Subject: Hand-loaded bench machine for sealing carrier tape

Hello,

We sell equipment to component distributors and small electronics assemblers. They often have to put loose parts back into carrier tape, a few hundred or a few thousand at a time, and an automatic taping machine doesn't pay for that. We need a manual carrier tape sealing machine: the operator lays the parts in the pockets, the machine seals the cover film over them and winds up the tape. We expect to sell 150 a year.

It must take embossed tape to EIA-481, 8 to 72 mm wide, with pockets at 4 to 40 mm pitch and up to 15 mm deep. Reels are 330 mm across with a 13 mm bore and weigh up to 3 kg. Film comes on 76.2 mm cores, in rolls about 160 mm across. The track should be set to a new width without measuring. At any pitch the machine must keep up with 2,500 parts an hour, count them and catch an empty pocket. Both film edges must peel within the EIA-481 limits, whatever film is used.

The bench is 2.2 m long, 700 mm deep and 900 mm high, with a shelf 700 mm above it. Two people lift the machine, so 70 kg at most. Both hands stay at the tape, so starting a seal must not need them. There is 230 V, 50 Hz, with 600 W to spare, and air at 0.5 MPa in 6 mm hose.

It runs one shift a day in a clean, heated room, and should be ready 10 minutes after switching on. Nothing that is handled in use may exceed 65 °C. Electrics to IEC 60204-1; surfaces that the parts touch earthed to IEC 61340-5-1.

Works cost should stay under €4,000. The maker is a general equipment builder. It prints, machines, cuts and welds in house, and buys mouldings, castings, forgings, springs, boards, coatings and catalogue parts nearby.

Regards

---

## What the tape and the bench ask

The sprocket holes lie 1.75 mm from one edge at every width, so I measure everything from that edge and keep it fixed at the rear. At 40 mm pitch each cycle seals one part, so the blades must be longer than 40 mm for the seals to overlap. I make them 56 mm.

At 150 mm/s the slowest cycle takes 40/150 = 0.27 s for the feed, 0.1 s down, 0.5 s of heat and 0.1 s up. That is about 1 s, or 3,600 parts an hour.

## Where things stand

| Question | Chosen | Weighed against it | Why that loses |
|---|---|---|---|
| Reels | off both ends of the track | supply reel above the track | 330 mm of reel would hang over a 410 mm loading place |
| Film roll | in front of the cabinet, top at 570 mm | on the cabinet's roof at 485 mm | its 205 mm flanges would reach 690 mm, under a 700 mm shelf |
| Width | front rail moves | both rails move | count wheel, film roll and reels would have to follow |
| Pressing | an air cylinder per edge | motor and cam | tapes differ by 0.3 mm in thickness, and a cam's fixed travel needs a spring to absorb that; air sets the force directly |
| Pulling | rubber roller, free count wheel | driven pin wheel | about 3 N of reel drag would act 34 mm from the pull on a 72 mm tape and turn it askew |
| Base | screwed steel flats | aluminium casting | it needs a pattern and still has to be machined; the 70 kg limit leaves room for steel |

The cabinet stands behind the left end of the base, which leaves the loading place open. Steel also steadies the reel arms. A full supply reel tips with 3 kg x 0.51 m = 1.5 kg m about the right feet; the deck alone, about 11.5 kg, holds with 3.8 kg m.

## A track from 8 to 72 mm

The front rail travels 62.9 mm. Keys in deck slots alone can't keep it square: 0.6 mm of play on a 56 mm key lets the rail turn by more than 5 mm over the 494 mm between the slots. So two size 12 profile rails guide it, two ball plungers click into a hole for each of the eight standard widths, and two knobs clamp it.

The tape runs on 2.8 mm ledges, 20.5 mm above the deck, so a 15 mm pocket clears it by 5.5 mm. Tapes up to 24 mm have holes on one side only and hardly a flange in front. For them the front guides are set in by 2.1 mm and the anvils slide back 1.45 mm.

## Heat on 0.4 mm of film

On 32 mm tape the film's edge lies 3.25 mm in from the tape's. The blade's land covers 3.55 to 3.95 mm, and the anvil supports the tape to 4.25 mm. Two collars guide the film with 0.1 mm play on each side. Each head rides on its own rail, so the seal line follows the width; a screw trims it by 0.5 mm inward and 3.5 mm outward.

A 16 mm cylinder with a 5 mm rod pulls 181 mm² x 0.4 MPa = 72 N. The return spring takes 20 N. Levers of 52 and 82 mm leave 33 N at the blade, and the head's weight brings it to about 40 N. Each head has its own regulator and temperature loop, so that both edges can be set to peel alike. Without air the spring holds the head up: 14.5 N x 50 mm = 0.72 N m against about 0.5 N m of weight.

The shoe is brass, for even heat. It weighs about 0.35 kg, so 180 K takes 0.35 x 380 x 180 = 24 kJ, or 2.7 minutes at 150 W before losses. Two such heaters keep the machine at 450 W. A mica pad that touches a third of the shoe's face slows the heat on its way to the trim screw.

## Pulling, counting, winding

A 60 mm roller, driven 24:40 by a stepper, pulls the tape; two sprung wheels press its edges up with about 20 N each. The count wheel has 30 pins at 4 mm and is turned only by the tape, so a slip shows. A fibre sensor looks into each pocket from 25 mm above the tape, which leaves room to fill a missed one. It slides in a slot from 5 to 37 mm in from the rear edge, as the pockets of 72 mm tape have their middle 36 mm in. A slot that ended at 17 mm would fall 5 mm short on 44 mm tape and 19 mm short on 72 mm tape.

The take-up motor drives through a cork clutch. About 0.15 N m gives 3 N on an empty 100 mm hub and 0.9 N at the rim.

The right reel needs its centre at least 165 mm above the bench, so its arm is two 50 x 10 flats, one level and one rising at 44°. At the bolts, 29 N x 521 mm over 3,390 mm³ bends it with 4.5 MPa, and the reel's overhang adds about 3 MPa in torsion.

## Making 150 a year

No piece justifies a large tool at this number, and the cost aim rules out castings and moulded housings. Shapes stay flat, round or open to a cutter.

| Pieces | Material | Process |
|---|---|---|
| Deck; base walls, foot bars | mild steel S235, painted | laser and mill; saw and mill |
| Rails, head arms, carriers, front plate | aluminium 6061-T6 | mill |
| Reel arms, motor plate | aluminium 6061-T6 | laser, drill, tap |
| Loading plates, guides, hood | stainless 304 | laser; hood bent and partly welded |
| Spindles, guide posts, pins | stainless 303 | turn |
| Blades, anvils | tool steel O1, hardened | mill, grind |
| Shoes | brass C360 | mill, ream |
| Pads, guards, lids | mica sheet | laser |
| Reel discs, film hub, rollers | acetal | turn |
| Feed roller | polyurethane on aluminium | mould on a turned core |
| Clutch linings | cork | laser |
| Coil springs; control board | spring steel; FR4 | coiled; made and fitted by a supplier |

Bought: motors, belt, bearings, bushes, profile rails, pneumatics, heaters, cut-outs, sensors, controllers, power supply, switches, pedal and fasteners.

## Order of assembly

1. Screw the walls to the deck; fit the air set.
2. Build each rail with its anvil, nip lever and cylinder. Dowel the rear rail down, set the front rail in its slots, hang the heads, then fit the profile rails.
3. Fit the loading plates, pocket sensor and feet. Bolt on the front plate with the feed drive, left arm and instruments.
4. Add the gear plate, film holder, right arm and spindles; wire, close the hood, thread the tape.

## Check against the brief

| Target | Verdict |
|---|---|
| Tape 8 to 72 mm, pockets 15 mm deep | met; 20.5 mm under the tape |
| Track set without measuring | met; eight click positions |
| 2,500 parts/h | to be tested; 3,600 calculated at 40 mm pitch |
| Count, empty pocket | to be tested on real parts; the sensor reaches 37 mm in from the rear edge, and the widest tape needs 36 mm, half of 72 mm |
| Peel force | to be tested for each film |
| Reels and film rolls | met; 12.7 mm arbors, 205 mm film flanges |
| Bench 2,200 x 700, shelf at 700 | met; 1,942 x 602 x 570 with reels, at the widest setting |
| 70 kg | met; 55 kg estimated |
| Hands free | met by the pedal; of its 2,200 mm of free cable the drop to the floor takes 1,090, and the way over the bench's rear edge to the loading place about 970. That is tight: try it on the bench, and fit a longer cable if it falls short |
| 600 W; air at 0.5 MPa | met; 450 W, heads run at 0.3 to 0.4 MPa |
| Ready in 10 min | to be tested; 2.7 min before losses |
| 65 °C | not shown; the heat that reaches the trim screws through pads and shoe screws must be worked out, then tested with the shoes at 200 °C |
| One shift a day | wear to be tested |
| IEC 60204-1, IEC 61340-5-1 | IEC 60204-1 missed for want of an emergency stop; the rest to be tested |
| €4,000 | not costed, and the parts list must be priced before release; screwed flats, laser blanks and catalogue units serve it |

The model still lacks the emergency stop and the finger guard at the heads.

Trade-offs that I accept, except the first two, which must be put right, and the loading plates' earthing, which is still open:

- There is no emergency stop button. One must go within reach of the loading place and cut off both motors and the valves; the risk assessment must settle its circuit before release.
- The raised blades leave 6.5 to 13 mm, enough for a fingertip near a hot edge. Before release a guard must keep fingers out of both heads at every width, and still let tape and film be threaded and the seals trimmed.
- Going between the 24 and 32 mm tapes needs tools for the guides and anvils, and the film collars need a hexagon key at every change of width.
- The loading plates have no earth wires of their own; they rely on their screws and the metal joints beneath. Whether that meets IEC 61340-5-1 must be measured at every width; a plate that fails gets its own wire.
- The cabinet has no door; its right side comes off by six screws.

design.py (build123d, millimetres) builds the pieces and their assembly, and ends with product, the parts list, where each made piece names the folder of its shop programs. Its other words: bodies: what moves as one, the first standing still; joins: how the copies of a body hold; joints: a tree, each at 0 in the pose drawn; stops: copies that meet at the end of a range; loops: pins that close a linkage; couples: gears, screws, belts and cables; followers: pushed along until they touch; springs: their two ends; order: each copy with the way it comes from, and how far; show: about six seconds of the product at work; beside: lies by the product; yearly: how many are made in a year; spec: the ratings, loads, sizes and flows of such a product; drives: what moves each axis; tools: tool points with their payload; harnesses: wires and cables with their ends, holds and runs, cut to length. Part 1 of 8:

FILE: design.py
"""Benchtop carrier tape sealing machine, loaded by hand, for tapes of 8 to 72 mm; set for 32 mm, heads raised."""
import math
from functools import cache

from build123d import *


LEFT, RIGHT, FORE, AFT, DOWN, UP = (-1, 0, 0), (1, 0, 0), (0, -1, 0), (0, 1, 0), (0, 0, -1), (0, 0, 1)
FRONT, REAR = SIDES = (-1, 1)  # the track's two sides, as the sign of y
CUT = Mode.SUBTRACT

# Threads and standard parts
PITCH = {2.5: 0.45, 3: 0.5, 4: 0.7, 5: 0.8, 6: 1, 8: 1.25, 10: 1.5}
TAP_DRILL = {2.5: 2.05, 3: 2.5, 4: 3.3, 5: 4.2, 6: 5, 8: 6.8, 10: 8.5}
CLEAR = {2.5: 2.9, 3: 3.4, 4: 4.5, 5: 5.5, 6: 6.6}
CAP_HEAD = {2.5: 4.5, 3: 5.5, 4: 7, 5: 8.5, 6: 10}
HEX_KEY = {2.5: 1.5, 3: 2, 4: 2.5, 5: 3, 6: 4}
G18, G18_PITCH, G18_DEPTH = 9.73, 0.907, 8  # ISO 228 G1/8
BEARING_6901, BEARING_686, BEARING_685 = (12, 24, 6, 15.8), (6, 13, 5, 8.2), (5, 11, 5, 6.9)  # bore, outside, width, inner ring
F686_FLANGE, F686_FLANGE_T, F686_RECESS = 15, 1.1, 15.5
BEARING_PLAY, SEAT_GRIP = 0.02, 0.005  # housing bores H7, with retaining compound; shaft seats k5
SEAT_RELIEF, SEAT_SPARE = 0.2, 0.5  # a shaft is thinner between its two seats, which are longer than the rings
PIN_GRIP, PRESS_GRIP, LEAD_IN = 0.02, 0.03, 0.4  # interference of ground dowels, and of other pressed parts; chamfer at the mouth of a bore
CLIP_T, CLIP_GROOVE = 0.7, 0.75  # DIN 6799
CIRCLIP_GROOVE_W = 1.1  # DIN 471
WASHER_M4, WASHER_M6, WASHER_M8, WASHER_M12 = (4.3, 9, 0.8), (6.4, 18, 1.6), (8.4, 16, 1.6), (13, 24, 2.5)  # bore, outside, thickness
LARGE_WASHER_M4 = (4.3, 12, 1)  # ISO 7093
SPRING_WASHER = {4: (4.1, 7, 1.2), 5: (5.1, 8.8, 1.6)}  # DIN 7980, pressed flat
TOOTHED_WASHER = {4: (4.3, 8, 0.8), 5: (5.3, 10, 0.9)}  # DIN 6798 A, pressed flat
WAVE_WASHER, WAVE_GAP = (8.4, 16, 0.5), 0.6  # DIN 137
EARTH_SPOT_D, EARTH_SPOT_T = 12, 0.2  # spot face under an earth ring, masked when the piece is coated
NUT_M4, LOCK_NUT_M4, LOCK_NUT_M8 = (4, 7, 3.2), (4, 7, 3.2, 1), (8, 13, 6.8, 2.4)  # thread, flats, height, collar
STUD_L, STUD_FLANGE = 10, 1  # ISO 13918 PT, M4

# Base; x = 0 is its left end, y = 0 its front face
BASE_L, BASE_W, BASE_H, BASE_Z = 750, 270, 70, 75
DECK_Z = BASE_Z + BASE_H
DECK_T, WALL_T, LIP_T = 8, 15, 3
WALL_H = BASE_H - DECK_T
DECK_SCREW_X, DECK_SCREW_Y = (18, 157, 375, 593, 732), (10, 262)
END_SCREW_Y = (30, 240)
DECK_SCREWS = [(x, y) for y in DECK_SCREW_Y for x in DECK_SCREW_X] + [(x, y) for x in (WALL_T / 2, BASE_L - WALL_T / 2) for y in END_SCREW_Y]
WINDOW_X, WINDOW_Y, WINDOW_R = (75, 145), (35, 245), 4
EDGING_L, EDGING_T, EDGING_LIP = 38, 1.2, 3.5  # each way from the corner where the front head's leads pass
SLOT_X, SLOT_W, TONGUE_W = (219, 713), 10, 9.4
LINK_WAY_Y, LINK_WAY_Z = (65, 220), (94, 124)
FRONT_HEAD_WAY, REAR_HEAD_WAY, VALVE_WAY, SENSOR_WAY = CABLE_WAYS = [(118, 112), (98, 112), (140, 124), (140, 104)]  # from the base into the cabinet
DECK_WAY, WAY_D, WAY_BORE = (198, 229), 14, 11
FIBRE_WAY, FIBRE_WAY_D = (222, 103), 20
HOSE_WAY, HOSE_WAY_D = (390, 124), 12
BASE_EARTH, STRAP_EARTH = WALL_EARTHS = [(80, 95), (600, 95)]  # inside the rear wall
DECK_EARTH = (STRAP_EARTH[0], 192)  # under the deck, beneath the rear rail
BAR_T, LEFT_BAR_W, RIGHT_BAR_W = 10, 60, 40
LEFT_BAR_L = 510
LEFT_BAR_SCREWS = [(x, y) for y in (WALL_T / 2, BASE_W - WALL_T / 2) for x in (18, 45)]
RIGHT_BAR_SCREW_Y = (60, 210)
LEFT_FEET, RIGHT_FEET = [(29, 27), (29, 470)], [(726, 27), (726, 243)]
FOOT_D, FOOT_H, FOOT_GROOVE, FOOT_HEX_H, FOOT_STUD = 42, 14, (5, 7), 6, 95
RATING_PLATE, RATING_SIZE, RATING_PITCH, RATING_T = (54, 110), (100, 60), (91, 48), 1
RATING_SCREWS = [(RATING_PLATE[0] + i * RATING_PITCH[0] / 2, RATING_PLATE[1] + j * RATING_PITCH[1] / 2) for i in (-1, 1) for j in (-1, 1)]

# Air set
GAUGES, GAUGE_D, GAUGE_BEZEL, GAUGE_PCD, GAUGE_READINGS = [(315, 106), (427, 106)], 40, 54, 48, (180, 225)
REGULATORS, REGULATOR_NECK, REGULATOR_BODY, REGULATOR_DEPTH, REGULATOR_PORT = [(202, 97), (540, 97)], 30, 38, 41, 25
REGULATOR_NECK_L, REGULATOR_NUT_T, REGULATOR_SKIN, REGULATOR_POCKET, REGULATOR_R = 12, 7, 4, 40, 5  # the wall is thinned from inside for the neck
VALVES = [(300, 125), (480, 125)]  # under the deck
TEE, AIR_BORE = (390, 60), 4
FILTER, FILTER_PITCH = (520, 118), 28  # on the rear wall

# Tape, to EIA-481
TRACK_Y, TAPE_W, TAPE_T, FILM_W, FILM_T = 161, 32, 0.3, 25.5, 0.1
NARROW_TAPES, WIDE_TAPES = (8, 12, 16, 24), (32, 44, 56, 72)  # with one row of holes, and with two
GUIDE_SHIFT = 2.1  # narrow tapes have hardly a flange in front, and the edge guide is set in by this for them
HOLE_D, HOLE_PITCH, HOLE_EDGE = 1.5, 4, 1.75
POCKET_PITCH, POCKET_L, POCKET_W, POCKET_H = 32, 27, 21, 5
EDGE_Y = {s: TRACK_Y + s * TAPE_W / 2 for s in SIDES}
WIDTH_STEPS = [TAPE_W - w - GUIDE_SHIFT for w in NARROW_TAPES] + [TAPE_W - w for w in WIDE_TAPES]
WIDTH_SPARE = 0.5  # beyond the widest and the narrowest tape
WIDTH_TRAVEL = (min(WIDTH_STEPS) - WIDTH_SPARE, max(WIDTH_STEPS) + WIDTH_SPARE)

# Rails; v is measured outward from the tape's edge
RAIL_X, RAIL_V, RAIL_H, LEDGE_H, TRACK_PLAY = (-44, 790), 28, 21.5, 20.5, 0.2
LEDGE = 2.8
RAIL_Z, TAPE_Z = DECK_Z + RAIL_H, DECK_Z + LEDGE_H
SEAL_Z = TAPE_Z + TAPE_T + FILM_T
RAIL_SCREW_X, RAIL_DOWEL_X, RAIL_DOWEL_D, RAIL_SCREW_V = (55, 255, 540, 690), (170, 650), 5, 15
DOWEL_SLOT, DOWEL_SLOT_DEPTH = (8, 5.05), 9  # the second dowel holds the rear rail across the track only
TRACK_MOUTH, TRACK_FLARE = 775, (12, 2)  # the side walls begin just behind the entry roller
PIN_RELIEF_L, PIN_RELIEF_V, PIN_RELIEF_H = 18, -1.1, 19
ROLLER_RELIEF_X, ROLLER_RELIEF_H = -28, 19
KEY_V, KEY_H, KEY_SUNK, KEY_SCREW_V, KNOB_V = (3, 59), 6, 2, 9, 19
SLOT_Y = (EDGE_Y[FRONT] - KEY_V[1] + WIDTH_TRAVEL[0], EDGE_Y[FRONT] - KEY_V[0] + WIDTH_TRAVEL[1])  # the ends stop the front rail
T_NUT_SIZE, T_NUT_T, T_NUT_TONGUE, KNOB_SCREW_L = 24, 6, 3, 35
ANVIL_X, ANVIL_L, ANVIL_T, ANVIL_LEDGE, ANVIL_RAMP = 98, 106, 5, 4.25, 0.5
ANVIL_W = 30  # slid back, it stays inside the rail's outer face, clear of the pin lug
ANVIL_PITCH, ANVIL_SCREW_V = 94, 20  # the screws lie beyond the shoe's ends
EDGE_GUIDE_X = (154, TRACK_MOUTH)
SEAL_GUIDE_X, SEAL_GUIDE_SCREW_X = (-33, 150), -5  # from the nip to the laying pin
STOP_SLOT_W = 4.1  # a slot whose ends stop on an M4 screw
TABLE_X, TABLE_L, TABLE_W, TABLE_T, TABLE_V, TABLE_PITCH, TABLE_SCREW_V = 466, 410, 196, 3, -3, 286, 18
COVER_X, COVER_ENDS, COVER_T, COVER_REACH, COVER_DROP, COVER_SCREW_V, COVER_SCREW_H = 171, (-15.5, 12), 1.5, 28, 20, 14, 9
SENSOR_X, SENSOR_W, SENSOR_H, SENSOR_ARM_T, SENSOR_FOOT_V, SENSOR_SCREW_V, SENSOR_REACH = 198, 14, 36, 4, 8, 18, 42
SENSOR_SLOT = (5, 37)  # inward from the rear edge, for the middle of the pockets on tapes of 8 to 72 mm
FIBRE_Z = RAIL_Z + 24  # the lens stands high enough for a missed pocket to be filled under it
IDLER_D, IDLER_L, IDLER_PIN, IDLER_FLOAT = 18, 124, 10, 0.5
TAPE_ROOM = 0.7  # over the ledges, under the entry roller and the count wheel's rim; EIA-481 tape is up to 0.6 thick
ENTRY, ENTRY_STAND, LUG_W, LUG_T, LUG_SCREW_H = (781, TAPE_Z + TAPE_ROOM + IDLER_D / 2), 3, 16, 10, (6, 16)

# Width slides, under the front loading plate
SLIDE_X, SLIDE_L, CARRIAGE_V = (302, 630), 109, 81.5
SADDLE_W, SADDLE_V, SADDLE_FLANGE_W, SADDLE_FLANGE_T, SADDLE_LIFT = 30, (RAIL_V, 105), 72, 12, 1
SADDLE_SCREW_PITCH, SADDLE_SCREW_H, SLIDE_NOTCH = 60, 9, (14, 8.5)
DETENT_AT, DETENT_V, DETENT_HOLE, DETENT_GAP = 20, RAIL_V + SADDLE_FLANGE_T / 2, 2.5, 0.3  # one hole in the deck for each width

# Sealing heads, as they lie when sealing; a runs along the tape from the pivot, h up from it
PIVOT_X, PIVOT_Z, HEAD_LIFT = 29, 160, 7
ARM_V, ARM_TOP = (34, 46), 26
EARS, EAR_H, EAR_V, EAR_NOTCH_H, ARM_R = [(65, 85), (95, 115)], (27, 49), 56, 31, 3.2
ARM_OUTLINE = [(-22, -11), (51, -11), (51, -64), (63, -64), (63, 9), (92, 9), (92, 22), (EARS[1][1], 22), (EARS[1][1], EAR_H[1]), (EARS[1][0], EAR_H[1]), (EARS[1][0], EAR_NOTCH_H),
               (EARS[0][1], EAR_NOTCH_H), (EARS[0][1], EAR_H[1]), (EARS[0][0], EAR_H[1]), (EARS[0][0], ARM_TOP), (-6, ARM_TOP), (-6, 13), (-22, 13)]
LEG_PIN, EARTH_SCREW = (57, -57), (48, 17)
LEAD_CLIP = (-14.5, 13)
HEAD_BLOCK, HEAD_BLOCK_SIZE, HEAD_BLOCK_ENTRY, HEAD_BLOCK_PITCH = (3, 22), (18, 40, 14), 5, 10  # terminals for heater and cut-out, at a and v
HEAD_POLES = ("L", "CUT", "N", "PE")  # from the track outward; cut-out and heater meet in a twin ferrule
BLOCK_PLATE_T, BLOCK_PLATE_SCREW_A, BLOCK_LID = 3, (20, 29), (26, 42, 1.5)
PIVOT_D, BUSH_OD, BUSH_L, BUSH_FLANGE, BUSH_FLANGE_T = 8, 12, 8, 16, 2
GUIDE_PINS, GUIDE_PIN_D, GUIDE_PIN_L = [(76, 36), (104, 36)], 8, 26
GUIDE_PIN_PLAY, GUIDE_SPIGOT_D, GUIDE_SPIGOT_L = 0.05, 6, 9.5  # the play takes up the carrier's growth with the heat
SHOE_LOCK_V = (ARM_V[0] + EAR_V) / 2  # between the first pin's bushes
TRIM_SCREW, TRIM_POCKET = (82, 18), 7
SHOE_A, SHOE_L, SHOE_V, SHOE_H = 82, 64, (-3, 17.5), (14, 50)
SHOE_SCREWS, SHOE_SCREW_SUNK = [(68, 45), (96, 19)], 5.7
PAD_L, PAD_LEG, PAD_BRIDGE = 38, 10, 5
PAD_T, CARRIER_T, CARRIER_H = 3, 10, (12, 53)
CARRIER_V = (SHOE_V[1] + PAD_T, SHOE_V[1] + PAD_T + CARRIER_T)
TRIM_TRAVEL = (EAR_V - CARRIER_V[1] - GUIDE_PIN_L, ARM_V[0] - CARRIER_V[1])
HEATER_V, HEATER_H, HEATER_D, HEATER_L, HEATER_SLEEVE = 5.5, 34, 8, 70, 12
HEATER_COLD = HEATER_L - SHOE_L  # its unheated end stands out of the shoe
CUT_OUT_V, CUT_OUT_H, CUT_OUT_FLATS, CUT_OUT_L, CUT_OUT_STUD = 11.5, 44, 10, 8, 6
PROBE_V, PROBE_H, PROBE_TAIL = 12, 22, 14
BLADE_L, BLADE_V, BLADE_T, BLADE_TOP, BLADE_FOOT, BLADE_ROCK, BLADE_PIN_H, BLADE_PIN_D = 56, 3, 4, 24, (10, 12.5), 0.6, 20, 4
BLADE_PIN_L, BLADE_PIN_HEAD = 10, (7, 3)
BLADE_PIN_V = SHOE_V[0] + BLADE_PIN_HEAD[1] + BLADE_PIN_L  # where its shoulder seats
SEAL_V, SEAL_W, SEAL_FORCE = -3.95, 0.4, 40
BLADE_RIB, BLADE_RAMP = 1.1, 0.5  # the land stands on a rib that passes the track's wall, and its ends are eased
BLADE_LAND, BLADE_TANG = SEAL_Z - PIVOT_Z, (BLADE_V - BLADE_T / 2 + 0.03, BLADE_V + BLADE_T / 2 - 0.03)
GUARD_A, GUARD_L, GUARD_V, GUARD_T, GUARD_PITCH = 74, 80, (-3, 49), 3, 30
GUARD_SCREW_V = sum(CARRIER_V) / 2

# Head cylinders and links
CYLINDER_V, CYLINDER_Z, CYLINDER_BORE, CYLINDER_L, CYLINDER_CAP, CYLINDER_STROKE = 22, 110, 16, 55, 19, 10
NOSE_D, NOSE_L = 10, 12
CYLINDER_PORTS = (-8, -48)
BRACKET_T, BRACKET_W, BRACKET_Z, BRACKET_SCREW_V, BRACKET_SCREW_H = 6, 33, (96, 164), 20, (5, 14)
CYLINDER_X = RAIL_X[0] - BRACKET_T
LINK_L, LINK_W, LINK_T, LINK_PIN, CLEVIS_L, ROD_NUT_T = 80, 11, 5, 5, 20, 4.7

# Feed roller and nip wheels
ROLLER_D, ROLLER_L, CORE_D, CORE_L, CORE_BORE, CORE_RECESS = 60, 117, 38, 126, 12, 6
TYRE_AT = 52.5  # from the cabinet's face
FEED = (-43, SEAL_Z + ROLLER_D / 2)
BOSS_D, BOSS_L, COLLAR_T = 47, 42, 2
BOSS_PCD, BOSS_SPIGOT, BOSS_SPIGOT_L = 39, 28, 3
PULLEY_FLAT, ROLLER_FLAT = (4.5, (-20, -11)), (5.5, (45, 52))  # for the set screws: height over the axis, and ends
MOTOR_SHAFT_D, MOTOR_FLAT = 8, 3.5  # on both motors
MOTOR_POSTS, MOTOR_POST_L, MOTOR_PLATE_T = [(-25, 239), (20, 194), (-25, 149)], 30, 5
BELT_ANGLE, BELT_CENTRES, BELT_PITCH, BELT_W, BELT_TEETH = -25, 101.71, 3, 9, 100
ROLLER_TEETH, MOTOR_TEETH, PULLEY_HUB_L, PULLEY_FLANGE_T, PULLEY_FACE, BELT_BEHIND = 40, 24, 7.5, 1.2, 10.3, 25.5
NIP_PIVOT, NIP_T, NIP_RECESS, NIP_RECESS_X, NIP_SWING = (-21, 152), 5, 11.6, -4, (-1, 4)
NIP_PIVOT_D, NIP_PIVOT_L, NIP_WASHER, NIP_AXLE_D, NIP_HEAD_T, NIP_GAP = 5, 6, (5.2, 10, 0.8), 4, 0.5, 0.2
NIP_WHEEL_D, NIP_LIP_BORE, NIP_EDGE = 16, 9.5, 0.1
NIP_WHEEL = (FEED[0], TAPE_Z - NIP_WHEEL_D / 2)
NIP_SPRING_X, NIP_UNDER_Z, NIP_TANG_Z, SHELF_L, SHELF_Z, SHELF_POCKET = -37, 144, 128.7, 14, (121, 129), 1.5
NIP_TANG_W, NIP_TIP_W, NIP_TIP_OFFSET = 3.2, 1.4, -0.6  # the tang tapers, so that it swings free inside the spring
NIP_TAB_X, NIP_TAB_H = -85, 7
NIP_V = NIP_RECESS - LEDGE - (NIP_WASHER[2] + NIP_PIVOT_L) / 2  # the middle of a lever

# Count wheel
COUNT_PINS, COUNT_D, COUNT_PIN_H, COUNT_PIN_W, COUNT_T = 30, 37.2, 1.6, (1.1, 0.5), 0.8
COUNT = (222, TAPE_Z + TAPE_ROOM + COUNT_D / 2)
COUNT_BLOCK_V, COUNT_BLOCK_L, COUNT_BLOCK_W, COUNT_SCREW_PITCH, COUNT_SCREW_V = 6, 56, 30, 20, 17
COUNT_FACE = COUNT_BLOCK_V + HOLE_EDGE - COUNT_T / 2  # from the block to the pin wheel
COUNT_CAP_D, COUNT_CAP_T, DISC_D, DISC_T, DISC_SLOT = 34, 2, 50, 1, (2, 9)
DISC_BEHIND = COUNT_BLOCK_L + 0.1 + ROD_NUT_T
FORK, FORK_PITCH = (COUNT[0], EDGE_Y[REAR] + COUNT_BLOCK_V + DISC_BEHIND + DISC_T / 2), 19

# Cabinet; places on its face are x and z
CABINET_X, CABINET_Z, CABINET_D, PANEL_T = (-110, 195), (BASE_Z, 485), 230, 10
CABINET_W, CABINET_H = CABINET_X[1] - CABINET_X[0], CABINET_Z[1] - CABINET_Z[0]
CABINET_MID = (sum(CABINET_X) / 2, BASE_W + PANEL_T + CABINET_D / 2, sum(CABINET_Z) / 2)
ARM_Y, BACK_Y = BASE_W + PANEL_T, BASE_W + PANEL_T + CABINET_D
SHEET_T, SHEET_R, FLANGE_W, CLINCH_HOLE = 1.5, 1.5, 20, 5.4
HOOD_SCREW_X, HOOD_SCREW_Z = (-75, 62, 160), (120, 302, 416)
HATCH_SCREW_Z = (158, *HOOD_SCREW_Z[1:])  # the right side's lowest lies above the deck
SIDE_SCREWS = [(CABINET_X[0] + FLANGE_W / 2, z) for z in HOOD_SCREW_Z] + [(CABINET_X[1] - FLANGE_W / 2, z) for z in HATCH_SCREW_Z]
ROOF_SCREWS = [(x, CABINET_Z[1] - FLANGE_W / 2) for x in HOOD_SCREW_X]
FLOOR_SCREWS = [(x, CABINET_Z[0] + FLANGE_W / 2) for x in (-60, 145)]
FLOOR_BAR_SCREWS = [(30, 380), (30, 440)]
PANEL_BOLTS = [(x, z) for x in (30, 168) for z in (103, 123)]
CONTROLLERS, CONTROLLER_CUT = [(30, 431), (117, 431)], 45.3
LAMP, BUTTON, SMALL_HOLE = (74, 442), (74, 411), 12.2
SELECTORS, SELECTOR_HOLE, SELECTOR_SWING = [(42, 283), (81, 283)], 22.3, 90
PANEL_SKIN, PANEL_POCKETS = 3, [((0, 147), (401, 461)), ((20, 103), (259, 307))]
DISPLAY, DISPLAY_SIZE, DISPLAY_CUT, DISPLAY_T, DISPLAY_DEPTH = (72, 353), (174, 92), (164, 84), 6, 40
SPEED_CONTROL, SPEED_CUT = (-51, 353), (53, 81)
INLET, PEDAL_SOCKET, MAIN_SWITCH = [(308, z) for z in (322, 287, 252)]  # y and z on the left side
PEDAL_CLIP = (480, 190)  # takes the pull of the pedal's cable
VENT_ROWS, VENT_SIZE, VENT_PITCH, VENTS = (190, 420), (5, 50), 12, 16
NOTCH_Y, NOTCH_W, NOTCH_BORE = 299, 12, 8  # for the take-up motor's cable
PANEL_EARTH, HOOD_EARTH = (150, 205), (CABINET_X[0] + FLANGE_W / 2, 350)
AMPLIFIER, AMPLIFIER_SIZE, AMPLIFIER_RAIL_L, AMPLIFIER_RAIL_PITCH = (238, 350), (10, 70, 38), 32, 20  # outside, between the cabinet and the rear loading plate
AMPLIFIER_SHELF, AMPLIFIER_SHELF_SCREW_H = (36, 102, 16), 10
FLOOR_GROMMET, FLOOR_GROMMET_BORE = (150, 470), 6  # for the amplifier's cable
DISPLAY_PORT, DISPLAY_POWER, SPEED_MAINS = (13, -18), (-20, -18), (0, 22)  # on the units' backs

# Gear plate; places are x and z
GEAR_X, GEAR_Z, GEAR_T, GEAR_POST_L = (-86, 171), (96, 400), 2, 135
GEAR_POSTS = [(x, z) for x in (-78, 163) for z in (145, 285)]
GEAR_STUD_OUT = 11
GEAR_Y = ARM_Y + GEAR_POST_L + GEAR_T
SUPPLY, SUPPLY_L, RELAYS = (105, 332), 129, [(-45, 355), (15, 355)]
SUPPLY_TOP = SUPPLY[1] + SUPPLY_L / 2
DRIVER, DRIVER_SIZE, DRIVER_PITCH, DRIVER_BASE_T = (118, 160), (76, 118, 34), 112, 3
DRIVER_CLAMPS, DRIVER_WAY_W, DRIVER_ENTRY = {"signal": (20, 6), "power": (-10, 2), "motor": (-25, 4)}, 5.08, 11  # height and ways of each row
BOARD, BOARD_SIZE, BOARD_PITCH, BOARD_R, BOARD_T, BOARD_LIFT = (-18, 145), (100, 80), (90, 70), 2, 1.6, 8
DIN_RAIL, DIN_RAIL_L, DIN_RAIL_PITCH, END_STOP_W = (-15, 250), 136, 126, 6
TERMINAL_WAYS = {"Earth block-1": 6, "Live block-1": 7, "Neutral block-1": 5, "Terminal-1": 1, "Terminal-2": 1}
TERMINAL_W, TERMINAL_H, TERMINAL_D, TERMINAL_ENTRY = 5.2, 48, 47, 25
TERMINAL_ROW = TERMINAL_W * sum(TERMINAL_WAYS.values())
EARTH_STUD = (-77, 335)
MAINS_GROMMET, HEAD_GROMMET, PANEL_GROMMET = GROMMETS = [(-15, 300), (5, 203), (52, 200)]
GROMMET_HOLE, GROMMET_BORE, GROMMET_LIP = 22, 16, 2

# Film holder and guides; lengths are measured forward from the cabinet's face
FILM_AXIS, FILM_ROLL_D, FILM_CORE_D, FILM_CORE_BORE, FILM_CORE_CELLS = (-96, 467), 162, 86, 76.2, 20
FILM_FLANGE_D, FILM_FLANGE_T = 205, 3
FELT_D, FELT_T = 22, 3
FILM_BORE, SLEEVE_PITCH, HUB_RECESS = 12.2, 31, (40, 1.5)
FILM_HUB_D, FILM_HUB_L, HUB_DISC_T, HUB_BOSS_L = FILM_CORE_BORE - 0.4, 24.5, 4.5, 15  # the disc is thinner than the narrowest film, 5.3
HUB_PEG_D, HUB_PEG_PCD, HUB_PEG_HOLE = 12, 66, 13
FILM_SHAFT_D, FILM_SHAFT_L, FILM_SLEEVE_D, FILM_SLEEVE_L, FILM_LOCK_D, FILM_LOCK_L = 12, 210, 40, 40, 46, 22
FILM_AT = BASE_W - TRACK_Y - FILM_W / 2
FILM_SPRING_L, FILM_LOCK_GAP, FILM_POCKET_D = 16, 1, 24.5
FILM_POCKET_L = WASHER_M12[2] + FILM_SPRING_L - FILM_LOCK_GAP
FILM_FELT_AT = FILM_AT - HUB_BOSS_L - FELT_T
FILM_LOCK_AT = FILM_AT + FILM_W + FILM_FLANGE_T + FILM_SLEEVE_L + FILM_LOCK_GAP
FILM_SPRING_AT = FILM_LOCK_AT - FILM_SPRING_L
UPPER_GUIDE, LOWER_GUIDE, GUIDE_D = (180, 470), (168, 242), 12
UPPER_GUIDE_L, GUIDE_KNOB_L, LOWER_GUIDE_L = 170, 50, 70
GUIDE_KNOB_LAP = 20  # the knob covers the post's end, and comes off for films over 37.5 mm
SET_COLLAR_D, SET_COLLAR_L = 22, 8
FILM_ROD, FILM_ROD_D, FILM_ROD_L = (156, 176.5), 6, 168
FILM_ROD_ROOT, FILM_ROD_PLAY = 46, 0.08
FILM_COLLAR_D, FILM_COLLAR_L, FILM_PLAY = 11, 6, 0.1  # the film's last side guides
LAYING_PIN_D, LAYING_PIN_L, LAYING_SPIGOT_D = 5, 100, 4
LAYING_PIN = (152, TAPE_Z + TAPE_ROOM + LAYING_PIN_D / 2)  # lays the film on the tape between the cover and the seal bars
PIN_LUG_T, PIN_LUG_EDGE, PIN_LUG_SCREW_X = 8, 4, 158

# Reel arms and spindles; lengths are measured forward from the arms' faces
REEL_ARM_T = 10
TAKE_UP, TAKE_UP_TURN = (-376, 189), 90
GEAR_OFFSET, GEAR_MOTOR, GEAR_MOTOR_PCD, GEAR_HEAD_L = -10, 60, 70, 42
LEFT_ARM_Z, LEFT_ARM_W, LEFT_ARM_TAB_X, LEFT_ARM_TAB_W = 199, 40, (-106, -76), 54
LEFT_ARM_SCREWS = [(-96, LEFT_ARM_Z + 20), (-86, LEFT_ARM_Z), (-96, LEFT_ARM_Z - 20)]
RIGHT_ARM_W, ELBOW, ELBOW_PCD, ELBOW_TAIL, CRANK_L, CRANK_ANGLE = 50, (979, 103), 39, 30, 357, 44
LEVEL_ARM_X, LEVEL_ARM_SCREWS = 650, [(x, z) for x in (665, 715) for z in (91, 115)]
PAY_OFF = (ELBOW[0] + CRANK_L * math.cos(math.radians(CRANK_ANGLE)), ELBOW[1] + CRANK_L * math.sin(math.radians(CRANK_ANGLE)))
HOUSING_D, HOUSING_L, HOUSING_BORE, HOUSING_ROOM, HOUSING_PCD = 50, 79, 35, 53, 42.5
HATCH_W, HATCH_Z, HATCH_R = 29, (16, 52), 3
ARBOR_D, TAKE_UP_L, PAY_OFF_L = 12.7, 255, 280  # for the 13 mm bore of EIA-481 reels
CLUTCH_D, CLUTCH_BORE, CLUTCH_HUB, PRESSURE_T, CLUTCH_SPRING_L, TAIL_D, TAIL_FLAT = 28, 8, (3, 22), 3, 10, 6, 2.2
LINING_BORE, LINING_T = 18, 3
REEL_D, REEL_HUB, REEL_GAP, REEL_FLANGE_T, REEL_BORE = 330, 100, 33, 3, 13.2
REEL_W = REEL_GAP + 2 * REEL_FLANGE_T
REEL_AT = ARM_Y - TRACK_Y - REEL_W / 2
REEL_WINDOW, REEL_WINDOW_ANGLE, REEL_TURNS = (42, 131), 39, (77, 97)
REEL_BEAD, REEL_LABEL, REEL_LABEL_R, REEL_LABEL_DEPTH = (4, 1), (58, 98), 122, 1
WOUND_D, WOUND_SEAM, TAPE_SAG_R = (152, 298), 2, 225
REEL_DISC_D, REEL_DISC_T, REEL_DISC_HUB, RETAINER_L, RETAINER_SCREW, BACK_DISC_L, BACK_DISC_SCREW, DRIVE_PIN_R = 100, 4, 33, 23, 16, 18, 12, 9
REEL_DISC_BORE, RETAINER_TURNS = 12.8, (220, 0)
DRIVE_PIN_D, DRIVE_PIN_L, DRIVE_TIP_D, DRIVE_TIP_L = 2.5, 7, 1.4, 3  # for EIA-481 key slots from 1.5 wide

# Coil springs: outside diameter, wire, free length, coils
RETURN_SPRING, TRIM_SPRING, NIP_SPRING = (8, 0.8, 42, 12), (11, 0.8, 18, 4), (8, 0.9, 27, 7)
CLUTCH_SPRING, FILM_SPRING = (12, 1.2, 16.5, 4), (16, 1, 30, 5)

# Cable tie mounts: what they stick to, place, the way they face, the way the bundle runs
UNDER_DECK, FLOOR_Z = DECK_Z - DECK_T, CABINET_Z[0] + SHEET_T
TIE_MOUNTS = {
    "front hoses": ("Left foot bar", (50, 114, BASE_Z - BAR_T), DOWN, RIGHT),
    "rear hoses": ("Left foot bar", (30, 200, BASE_Z - BAR_T), DOWN, RIGHT),
    "hose wall": ("Rear wall", (280, BASE_W - WALL_T, 95), FORE, RIGHT),
    "air supply": ("Deck", (TEE[0], 238, UNDER_DECK), DOWN, AFT),
    "front feed": ("Deck", (184, 84, UNDER_DECK), DOWN, RIGHT),
    "front inlet": ("Deck", (272, 76, UNDER_DECK), DOWN, RIGHT),
    "rear inlet": ("Deck", (570, VALVES[1][1], UNDER_DECK), DOWN, LEFT),
    "front outlets": ("Deck", (188, 122, UNDER_DECK), DOWN, RIGHT),
    "rear outlets": ("Deck", (362, 185, UNDER_DECK), DOWN, FORE),
    "window": ("Deck", (125, 25, UNDER_DECK), DOWN, RIGHT),
    "deck": ("Deck", (165, 150, UNDER_DECK), DOWN, AFT),
    "rear valve": ("Deck", (345, 225, UNDER_DECK), DOWN, LEFT),
    "valves": ("Deck", (238, 223, UNDER_DECK), DOWN, LEFT),
    "deck rear": ("Deck", (165, 212, UNDER_DECK), DOWN, LEFT),
    "front way": ("Front plate", (120, ARM_Y, 165), AFT, UP),
    "rear way": ("Front plate", (98, ARM_Y, 165), AFT, UP),
    "front panel": ("Front plate", (120, ARM_Y, 230), AFT, UP),
    "rear panel": ("Front plate", (98, ARM_Y, 230), AFT, UP),
    "display": ("Display case", (LAMP[0], BASE_W + DISPLAY_DEPTH, 382), AFT, UP),
    "front probe": ("Display case", (115, BASE_W + DISPLAY_DEPTH, 355), AFT, UP),
    "rear probe": ("Display case", (138, BASE_W + DISPLAY_DEPTH, 355), AFT, UP),
    "floor front": ("Cabinet floor", (130, 328, FLOOR_Z), UP, AFT),
    "floor rear": ("Cabinet floor", (97, 458, FLOOR_Z), UP, LEFT),
    "motor leads": ("Cabinet floor", (32, 410, FLOOR_Z), UP, AFT),
    "sensor front": ("Cabinet floor", (152, 385, FLOOR_Z), UP, AFT),
    "sensor rear": ("Cabinet floor", (90, 488, FLOOR_Z), UP, LEFT),
    "under floor": ("Cabinet floor", (182, 440, CABINET_Z[0]), DOWN, LEFT),
    "amplifier cable": ("Cabinet floor", (55, 466, FLOOR_Z), UP, LEFT),
    "mains left": ("Gear plate", (-48, GEAR_Y, MAINS_GROMMET[1]), AFT, RIGHT),
    "mains right": ("Gear plate", (20, GEAR_Y, MAINS_GROMMET[1]), AFT, RIGHT),
    "mains front": ("Gear plate", (MAINS_GROMMET[0], GEAR_Y - GEAR_T, 370), FORE, UP),
    "mains top": ("Gear plate", (42, GEAR_Y - GEAR_T, 389), FORE, RIGHT),
    "mains side": ("Gear plate", (-42, GEAR_Y - GEAR_T, 262), FORE, RIGHT),
    "supply feed": ("Gear plate", (105, GEAR_Y, 242), AFT, RIGHT),
    "low voltage": ("Stepper driver", (103, GEAR_Y + DRIVER_SIZE[2], 198), AFT, DOWN),
    "gear front": ("Gear plate", (85, GEAR_Y - GEAR_T, 270), FORE, UP),
    "gear upper": ("Gear plate", (95, GEAR_Y - GEAR_T, 335), FORE, UP),
    "front heater": ("Gear plate", (98, GEAR_Y - GEAR_T, 240), FORE, LEFT),
    "rear heater": ("Gear plate", (98, GEAR_Y - GEAR_T, 219), FORE, LEFT),
    "supply top": ("Power supply", (70, GEAR_Y + 15, SUPPLY_TOP), UP, LEFT),
    "hood front": ("Hood left side", (CABINET_X[0] + SHEET_T, 368, 240), RIGHT, DOWN),
    "hood rear": ("Hood left side", (CABINET_X[0] + SHEET_T, 435, 165), RIGHT, AFT),
    "mains cord": ("Hood left side", (CABINET_X[0], 408, INLET[1]), LEFT, AFT),
    "pedal cable": ("Hood left side", (CABINET_X[0], 410, PEDAL_SOCKET[1]), LEFT, AFT),
    "arm end": ("Take-up arm", (-275, ARM_Y + REEL_ARM_T, LEFT_ARM_Z), AFT, RIGHT),
    "arm root": ("Take-up arm", (-130, ARM_Y + REEL_ARM_T, LEFT_ARM_Z), AFT, RIGHT),
}

# Foot switch
PEDAL, PEDAL_TURN, PEDAL_SIZE, PEDAL_HINGE, PEDAL_SWING, PEDAL_PLUG_L = (-118, 38), 20, (64, 82, 28), (33, 19), 5, 34

# Width slides
PROFILE_RAIL_L = SLIDE_L  # rail length; cut to order
PROFILE_RAIL_WR = 12  # rail width
PROFILE_RAIL_HR = 8  # rail height
PROFILE_RAIL_WAIST = 10  # rail width between the ball tracks
PROFILE_RAIL_PITCH = 25  # rail holes' pitch
PROFILE_RAIL_END = 5  # least distance from a rail hole to the rail's end
PROFILE_RAIL_HOLE = 3.5  # rail's screw hole
PROFILE_RAIL_HEAD = 6  # counterbore diameter
PROFILE_RAIL_SINK = 4.5  # counterbore depth
PROFILE_RAIL_H = 13  # height from the rail's underside to the carriage's top
PROFILE_RAIL_GAP = 3  # carriage's height above the rail's underside
PROFILE_RAIL_W = 27  # carriage width
PROFILE_RAIL_BODY = 27  # carriage width below the flange; W where it has none
PROFILE_RAIL_FLANGE = 4  # flange thickness
PROFILE_RAIL_LC = 45.4  # carriage length over its end caps
PROFILE_RAIL_LB = 32.4  # length of its steel block
PROFILE_RAIL_BX = 20  # carriage holes' pitch along the rail
PROFILE_RAIL_BY = 20  # carriage holes' pitch across
PROFILE_RAIL_TH = 3  # carriage holes' thread
PROFILE_RAIL_DEEP = 3.5  # carriage holes' thread depth

# Width detents
BALL_PLUNGER_D = 6  # thread, M
BALL_PLUNGER_L = 14  # body length, without the nose
BALL_PLUNGER_NOSE = 3.5  # ball diameter
BALL_PLUNGER_S = 1  # stroke; the nose stands out as far
BALL_PLUNGER_SLOT = 1  # screwdriver slot's width; 0 with a hexagon socket
BALL_PLUNGER_HEX = 0  # hexagon socket across flats; 0 with a slot
BALL_PLUNGER_DEEP = 1.2  # depth of the slot or socket

# Feed motor
STEPPER_NEMA_S = 56.4  # side of the square flange
STEPPER_NEMA_L = 56  # body length behind the flange's face
STEPPER_NEMA_P = 47.14  # pitch of the four screw holes
STEPPER_NEMA_HOLE = 5.1  # screw hole: thread's diameter (NEMA 8 to 17, tapped) or through hole (23, 34)
STEPPER_NEMA_DEEP = 5  # depth of the screw hole
STEPPER_NEMA_PILOT = 38.1  # centring boss's diameter
STEPPER_NEMA_PH = 1.6  # centring boss's height
STEPPER_NEMA_D = 8  # shaft diameter
STEPPER_NEMA_SL = 21  # shaft's length from the flange's face
STEPPER_NEMA_FLAT = 7.5  # from the flat, or the keyway's floor, to the shaft's far side; equal to D if round
STEPPER_NEMA_CUT = 8  # width of the flat or keyway
STEPPER_NEMA_CL = 15  # length of the flat or keyway from the shaft's end
STEPPER_NEMA_FRONT = 5  # front end cap's thickness
STEPPER_NEMA_REAR = 14  # rear end cap's thickness
STEPPER_NEMA_CH = 4  # chamfer of the four corners
STEPPER_NEMA_HEAD = 4.8  # room cut in the corners for screw heads, radius; 0 if the holes are tapped
STEPPER_NEMA_WIRE = 1.5  # lead's outer diameter

# Temperature controllers
TEMPERATURE_CONTROLLER_W = 48  # width of the front
TEMPERATURE_CONTROLLER_H = 48  # height of the front
TEMPERATURE_CONTROLLER_FRONT = 11  # how far the front stands over the panel
TEMPERATURE_CONTROLLER_BODY_W = 44.4  # width of the body
TEMPERATURE_CONTROLLER_BODY_H = 44.4  # height of the body
TEMPERATURE_CONTROLLER_DEPTH = 84  # body behind the panel's front, without the terminals
TEMPERATURE_CONTROLLER_PANEL = PANEL_SKIN  # panel that it is drawn in; the clamp slides to fit
TEMPERATURE_CONTROLLER_TALL = 11  # height of the upper digits
TEMPERATURE_CONTROLLER_ROWS = 6  # screw terminals in a column, of two
TEMPERATURE_CONTROLLER_PITCH = 6.2  # terminal to terminal

# Speed controller
SPEED_CONTROLLER_PANEL_W = 60  # width of the front
SPEED_CONTROLLER_PANEL_H = 100  # height of the front
SPEED_CONTROLLER_PANEL_FRONT = 4  # thickness of the front
SPEED_CONTROLLER_PANEL_CUT_W = 52  # panel cut-out, width
SPEED_CONTROLLER_PANEL_CUT_H = 80  # panel cut-out, height
SPEED_CONTROLLER_PANEL_DEPTH = 90  # box behind the panel's front, without the plug
SPEED_CONTROLLER_PANEL_HY = 90  # screw holes, apart along y
SPEED_CONTROLLER_PANEL_HOLE = 4.5  # screw hole
SPEED_CONTROLLER_PANEL_KNOB = 26  # knob diameter
SPEED_CONTROLLER_PANEL_KNOB_Y = -14  # knob's axis, from the middle
SPEED_CONTROLLER_PANEL_TURN = 270  # knob's turn

# Solenoid valves
SOLENOID_VALVE_D = 9.728
SOLENOID_VALVE_DE = 9.728  # thread of the exhausts, G1/8, major diameter
SOLENOID_VALVE_DEEP = 8  # thread depth
SOLENOID_VALVE_BODY = 60  # length of the metal body
SOLENOID_VALVE_TALL = 27  # the body, from port face to port face
SOLENOID_VALVE_W = 18  # thickness
SOLENOID_VALVE_OUTLETS = [-9.5, 9.5]  # outlets A and B along x
SOLENOID_VALVE_SUPPLY = 0  # supply P along x
SOLENOID_VALVE_EXHAUSTS = [-16, 16]  # exhausts R and S along x
SOLENOID_VALVE_PILOT = 12  # length of the pilot block by the coil
SOLENOID_VALVE_COVER = 5  # length of the block at the other end
SOLENOID_VALVE_COIL = 26  # coil, length and height
SOLENOID_VALVE_COILS = [1]  # coils: 1 at +x, -1 at -x
SOLENOID_VALVE_HOLE = 3.3  # mounting hole
SOLENOID_VALVE_HX = 8  # mounting holes, each side of the middle
SOLENOID_VALVE_HY = -9.0  # mounting holes, from the spool's axis towards the outlets; negative towards the supply

# Mains inlet: the short kind with solder tags, as the speed controller stands close behind it
IEC_INLET_W = 31  # overall width
IEC_INLET_H = 36  # overall height
IEC_INLET_CORE = 31  # width of the flange without its screw lugs
IEC_INLET_T = 3  # flange thickness
IEC_INLET_CUT_W = 27.5  # cut-out width
IEC_INLET_CUT_H = 32  # cut-out height
IEC_INLET_CUT_R = 2  # largest corner radius of the cut-out
IEC_INLET_SCREWS = []  # screws from the middle, along x; none if it snaps in
IEC_INLET_SCREW = 3.4  # screw hole, countersunk for M3
IEC_INLET_CLIPS = [-1, 1]  # sides with a snap, -1 and 1; none if it is screwed
IEC_INLET_PANEL = 1.5  # panel thickness (snap-in: exact, screwed: the most)
IEC_INLET_INLET_Y = 5  # middle of the inlet above the middle of the cut-out
IEC_INLET_FUSE_Y = [-10.2]  # middle of the fuse drawer; none without a fuse
IEC_INLET_BEHIND = 18  # depth of the body behind the panel's outside
IEC_INLET_TAB = 4  # tab width, 0.8 thick
IEC_INLET_TAB_L = 7  # tab length
INLET_PINS = {"L": (-7, IEC_INLET_INLET_Y - 2), "N": (7, IEC_INLET_INLET_Y - 2), "PE": (0, IEC_INLET_INLET_Y + 2)}
PLUG_NOSE, PLUG_NOSE_L, PLUG_GRIP_L, PLUG_L = (24, 16), 16.5, 36, 56  # IEC 60320 C13

# Main switch
LIT_ROCKER_SWITCH_L = 31  # rim length, in front of the panel
LIT_ROCKER_SWITCH_W = 25  # rim width
LIT_ROCKER_SWITCH_RIM = 2.2  # rim thickness
LIT_ROCKER_SWITCH_CUT_L = 28.5  # cut-out length
LIT_ROCKER_SWITCH_CUT_W = 22  # cut-out width
LIT_ROCKER_SWITCH_PANEL_MIN = 0.8  # thinnest panel
LIT_ROCKER_SWITCH_PANEL_MAX = 3  # thickest panel
LIT_ROCKER_SWITCH_DEPTH = 17  # body depth behind the panel's front, without the tabs
LIT_ROCKER_SWITCH_TILT = 8  # tilt of the rocker to either side
LIT_ROCKER_SWITCH_TAB_W = 6.3  # width of the push-on tabs
LIT_ROCKER_SWITCH_TAB_L = 9  # length of the tabs
LIT_ROCKER_SWITCH_TABS = [[0, -5.5], [0, 5.5], [10, -5.5], [10, 5.5]]  # tabs' places, x and y

# Circlips
EXTERNAL_CIRCLIP_T = 1  # ring thickness
EXTERNAL_CIRCLIP_LUG = 3.3  # height of the lugs, across the ring
EXTERNAL_CIRCLIP_B = 1.8  # ring's width opposite the gap
EXTERNAL_CIRCLIP_HOLE = 1.7  # plier holes
EXTERNAL_CIRCLIP_WIDE = 3.4  # width of a lug, along the ring
EXTERNAL_CIRCLIP_GROOVE = 11.5  # groove diameter
EXTERNAL_CIRCLIP_GAP = 3.3  # gap between the lugs, fitted

# Power supply
POWER_SUPPLY_ENCLOSED_L = SUPPLY_L  # length
POWER_SUPPLY_ENCLOSED_W = 97  # width
POWER_SUPPLY_ENCLOSED_H = 30  # height
POWER_SUPPLY_ENCLOSED_HOLES = [[-52.5, -38.5], [-52.5, 38.5], [52.5, -38.5], [52.5, 38.5]]  # threaded holes in the base, x and y
POWER_SUPPLY_ENCLOSED_THREAD = 3  # their thread
POWER_SUPPLY_ENCLOSED_SCREW_IN = 4  # how deep a screw may enter the base
POWER_SUPPLY_ENCLOSED_ENDS = 7  # screw terminals
POWER_SUPPLY_ENCLOSED_PITCH = 9.5  # terminals, centre to centre
POWER_SUPPLY_ENCLOSED_STEP = 17  # length of the terminals' end
POWER_SUPPLY_ENCLOSED_VENTS = [12, 10]  # ventilation holes along and across
POWER_SUPPLY_ENCLOSED_VENT_X = -8.5  # middle of the ventilation holes
POWER_SUPPLY_ENCLOSED_FAN = []  # fan diameter; none if it cools by itself

# Heater relays
SOLID_STATE_RELAY_L = 60  # length
SOLID_STATE_RELAY_W = 45  # width
SOLID_STATE_RELAY_H = 23  # height
SOLID_STATE_RELAY_BASE = 3  # metal base's thickness
SOLID_STATE_RELAY_PITCH = 47.6  # between the two mounting holes
SOLID_STATE_RELAY_HOLE = 4.5  # mounting hole, and slot at the other end
SOLID_STATE_RELAY_TY = 12.7  # terminals, from the middle line
SOLID_STATE_RELAY_M1 = 4  # mains terminal screws, M
SOLID_STATE_RELAY_M2 = 3  # control terminal screws, M

# Guide pins' bushes
WRAPPED_BUSH_BORE = GUIDE_PIN_D  # shaft diameter
WRAPPED_BUSH_OD = 10  # housing bore
WRAPPED_BUSH_L = 8  # length
WRAPPED_BUSH_WALL = 1.0  # wall thickness
WRAPPED_BUSH_CH = 0.6  # length of the 20 degree lead-in outside

# Shoes' lock screws
SET_SCREW_BRASS_D = 4  # thread, major diameter
SET_SCREW_BRASS_L = 8  # length with the tip
SET_SCREW_BRASS_PITCH = 0.7  # thread pitch, coarse
SET_SCREW_BRASS_KEY = 2  # hexagon socket, across flats
SET_SCREW_BRASS_SOCKET = 2.5  # socket depth
SET_SCREW_BRASS_TIP = 1.9  # tip diameter
SET_SCREW_BRASS_OUT = 0.9  # how far the tip stands out
SET_SCREW_BRASS_IN = 1  # how deep the tip sits in the screw

# Cable clips
P_CLIP_NYLON_D = 5  # diameter of the cable or bundle that it holds
P_CLIP_NYLON_W = 10  # width of the band
P_CLIP_NYLON_T = 1.2  # thickness of the band
P_CLIP_NYLON_BEND = 1  # inner radius of the upper leg's bend
P_CLIP_NYLON_HOLE = 4.4  # screw hole

P_CLIP_NYLON_HX = 10.5  # from the cable's axis to the screw
P_CLIP_NYLON_END = 15.5  # from the cable's axis to the legs' end
P_CLIP_EYE, P_CLIP_LEGS = P_CLIP_NYLON_T + P_CLIP_NYLON_D / 2, 2 * P_CLIP_NYLON_T + 0.2  # heights of the cable's axis and of the upper leg


# Features

def span(x, y, z, mode=Mode.ADD, r=0, axis=Axis.Z):
    """A block between pairs of coordinates; its edges along axis are rounded by r."""
    low, high = zip(*map(sorted, (x, y, z)))
    block = Solid.make_box(*(b - a for a, b in zip(low, high)), Plane(low))
    add(block.fillet(r, block.edges().filter_by(axis)) if r else block, mode=mode)


def about(middle, size):
    return middle - size / 2, middle + size / 2


def slab(size, z, mode=Mode.ADD, r=0, grow=0):
    """A block about the z axis, larger than size by grow."""
    span(about(0, size[0] + grow), about(0, size[1] + grow), z, mode, r)


def row(middle, pitch, count):
    return [middle + (k - (count - 1) / 2) * pitch for k in range(count)]


def peg(places, way, d, length, mode=Mode.ADD):
    with Locations(*[Plane(p, z_dir=way).location for p in places]):
        Cylinder(d / 2, length, align=(Align.CENTER, Align.CENTER, Align.MIN), mode=mode)


def drill(places, way, d, depth):
    peg(places, way, d, depth, CUT)


def cone(places, way, d, depth, start=0):
    with Locations(*[Plane(p, z_dir=way).offset(start).location for p in places]):
        Cone(d / 2, 0, depth, align=(Align.CENTER, Align.CENTER, Align.MIN), mode=CUT)


def tap(places, way, m, depth):
    """Blind threads; the core hole runs on 2.5 pitches and ends in the drill's point."""
    core, deep = TAP_DRILL[m], depth + 2.5 * PITCH[m]
    drill(places, way, m, depth)
    drill(places, way, core, deep)
    cone(places, way, core, 0.3 * core, deep)


def counterbore(places, way, m, depth):
    drill(places, way, CLEAR[m], depth)
    drill(places, way, CAP_HEAD[m] + 1, m + 0.5)


def countersink(places, way, m, depth):
    drill(places, way, CLEAR[m], depth)
    cone(places, way, 2.24 * m, 1.12 * m)


def lead_in(places, way, d, size=LEAD_IN):
    with Locations(*[Plane(p, z_dir=way).location for p in places]):
        Cone(d / 2 + size, d / 2 - size, 2 * size, align=(Align.CENTER, Align.CENTER, Align.MIN), mode=CUT)


def bearing_seat(z, way, bearing):
    _, outside, width, _ = bearing
    drill([(0, 0, z)], way, outside + BEARING_PLAY, width)
    lead_in([(0, 0, z)], way, outside + BEARING_PLAY)


def journal(bearing, start, end):
    """A shaft's steps under a pair of bearings."""
    seat, length = bearing[0] + SEAT_GRIP, bearing[2] + SEAT_SPARE
    return [(seat, start, start + length), (bearing[0] - SEAT_RELIEF, start + length + SEAT_SPARE, end - length - SEAT_SPARE), (seat, end - length, end)]


def earth_spot(place, way):
    drill([place], way, EARTH_SPOT_D, EARTH_SPOT_T)


def turn(steps, bore=0, edge=0.4, lead=0):
    """A turned body about z from (diameter, from, to) steps; its two ends are chamfered by edge, and its bore by lead."""
    rim = [(d / 2, z) for d, a, b in steps for z in (a, b)]
    (r0, z0), (r1, z1) = rim[0], rim[-1]
    if edge:
        rim = [(r0 - edge, z0), (r0, z0 + edge), *rim[1:-1], (r1, z1 - edge), (r1 - edge, z1)]
    hole = [(bore / 2 + lead, z1), (bore / 2, z1 - lead), (bore / 2, z0 + lead), (bore / 2 + lead, z0)] if lead else [(bore / 2, z1), (bore / 2, z0)]
    revolve(Face(Wire.make_polygon([(r, 0, z) for r, z in rim + hole])), Axis.Z)


def hexagon(flats, z0, z1, mode=Mode.ADD):
    corners = [(*polar(flats / math.sqrt(3), 60 * k), z0) for k in range(6)]
    add(Solid.extrude(Face(Wire.make_polygon(corners)), (0, 0, z1 - z0)), mode=mode)


def spanner_flats(across, z):
    for side in (-1, 1):
        span(about(0, 2 * across), (side * across / 2, side * across), z, CUT)


def flutes(d, count, z, width=1.6):
    drill([(*p, z[0]) for p in circle(d + 0.4 * width, count)], UP, width, z[1] - z[0])


def polar(r, angle, centre=(0, 0)):
    return centre[0] + r * math.cos(math.radians(angle)), centre[1] + r * math.sin(math.radians(angle))


def circle(pcd, count, start=0, centre=(0, 0)):
    return [polar(pcd / 2, start + 360 * k / count, centre) for k in range(count)]


def corners(centre, pitch):
    return [(x, y) for x in about(centre[0], pitch[0]) for y in about(centre[1], pitch[1])]


def at_z(places, z=0, origin=(0, 0)):
    return [(x - origin[0], y - origin[1], z) for x, y in places]


def swung(place, angle):
    """x and z of a place on a head that is lifted by angle."""
    return polar(math.hypot(*place), math.degrees(math.atan2(place[1], place[0])) + angle, (PIVOT_X, PIVOT_Z))


def clevis_x(angle):
    x, z = swung(LEG_PIN, angle)
    return x - math.sqrt(LINK_L**2 - (z - CYLINDER_Z) ** 2)


def valve_screws():
    return [(x - SOLENOID_VALVE_HY, y + dy) for x, y in VALVES for dy in (-SOLENOID_VALVE_HX, SOLENOID_VALVE_HX)]


def slide_screws():
    return [(x, y) for x in SLIDE_X for y in row(SLIDE_L / 2, PROFILE_RAIL_PITCH, (SLIDE_L - 2 * PROFILE_RAIL_END) // PROFILE_RAIL_PITCH + 1)]


def carriage_screws():
    return corners((0, -CARRIAGE_V), (PROFILE_RAIL_BY, PROFILE_RAIL_BX))


def shelf_screws():
    return [(x, BASE_Z + AMPLIFIER_SHELF_SCREW_H) for x in about(AMPLIFIER[0], AMPLIFIER_RAIL_PITCH)]


def gauge_screws():
    return [p for gauge in GAUGES for p in circle(GAUGE_PCD, 3, 90, gauge)]


# Base

def in_wall(places, y=0):
    return [(x, y, z - BASE_Z) for x, z in places]
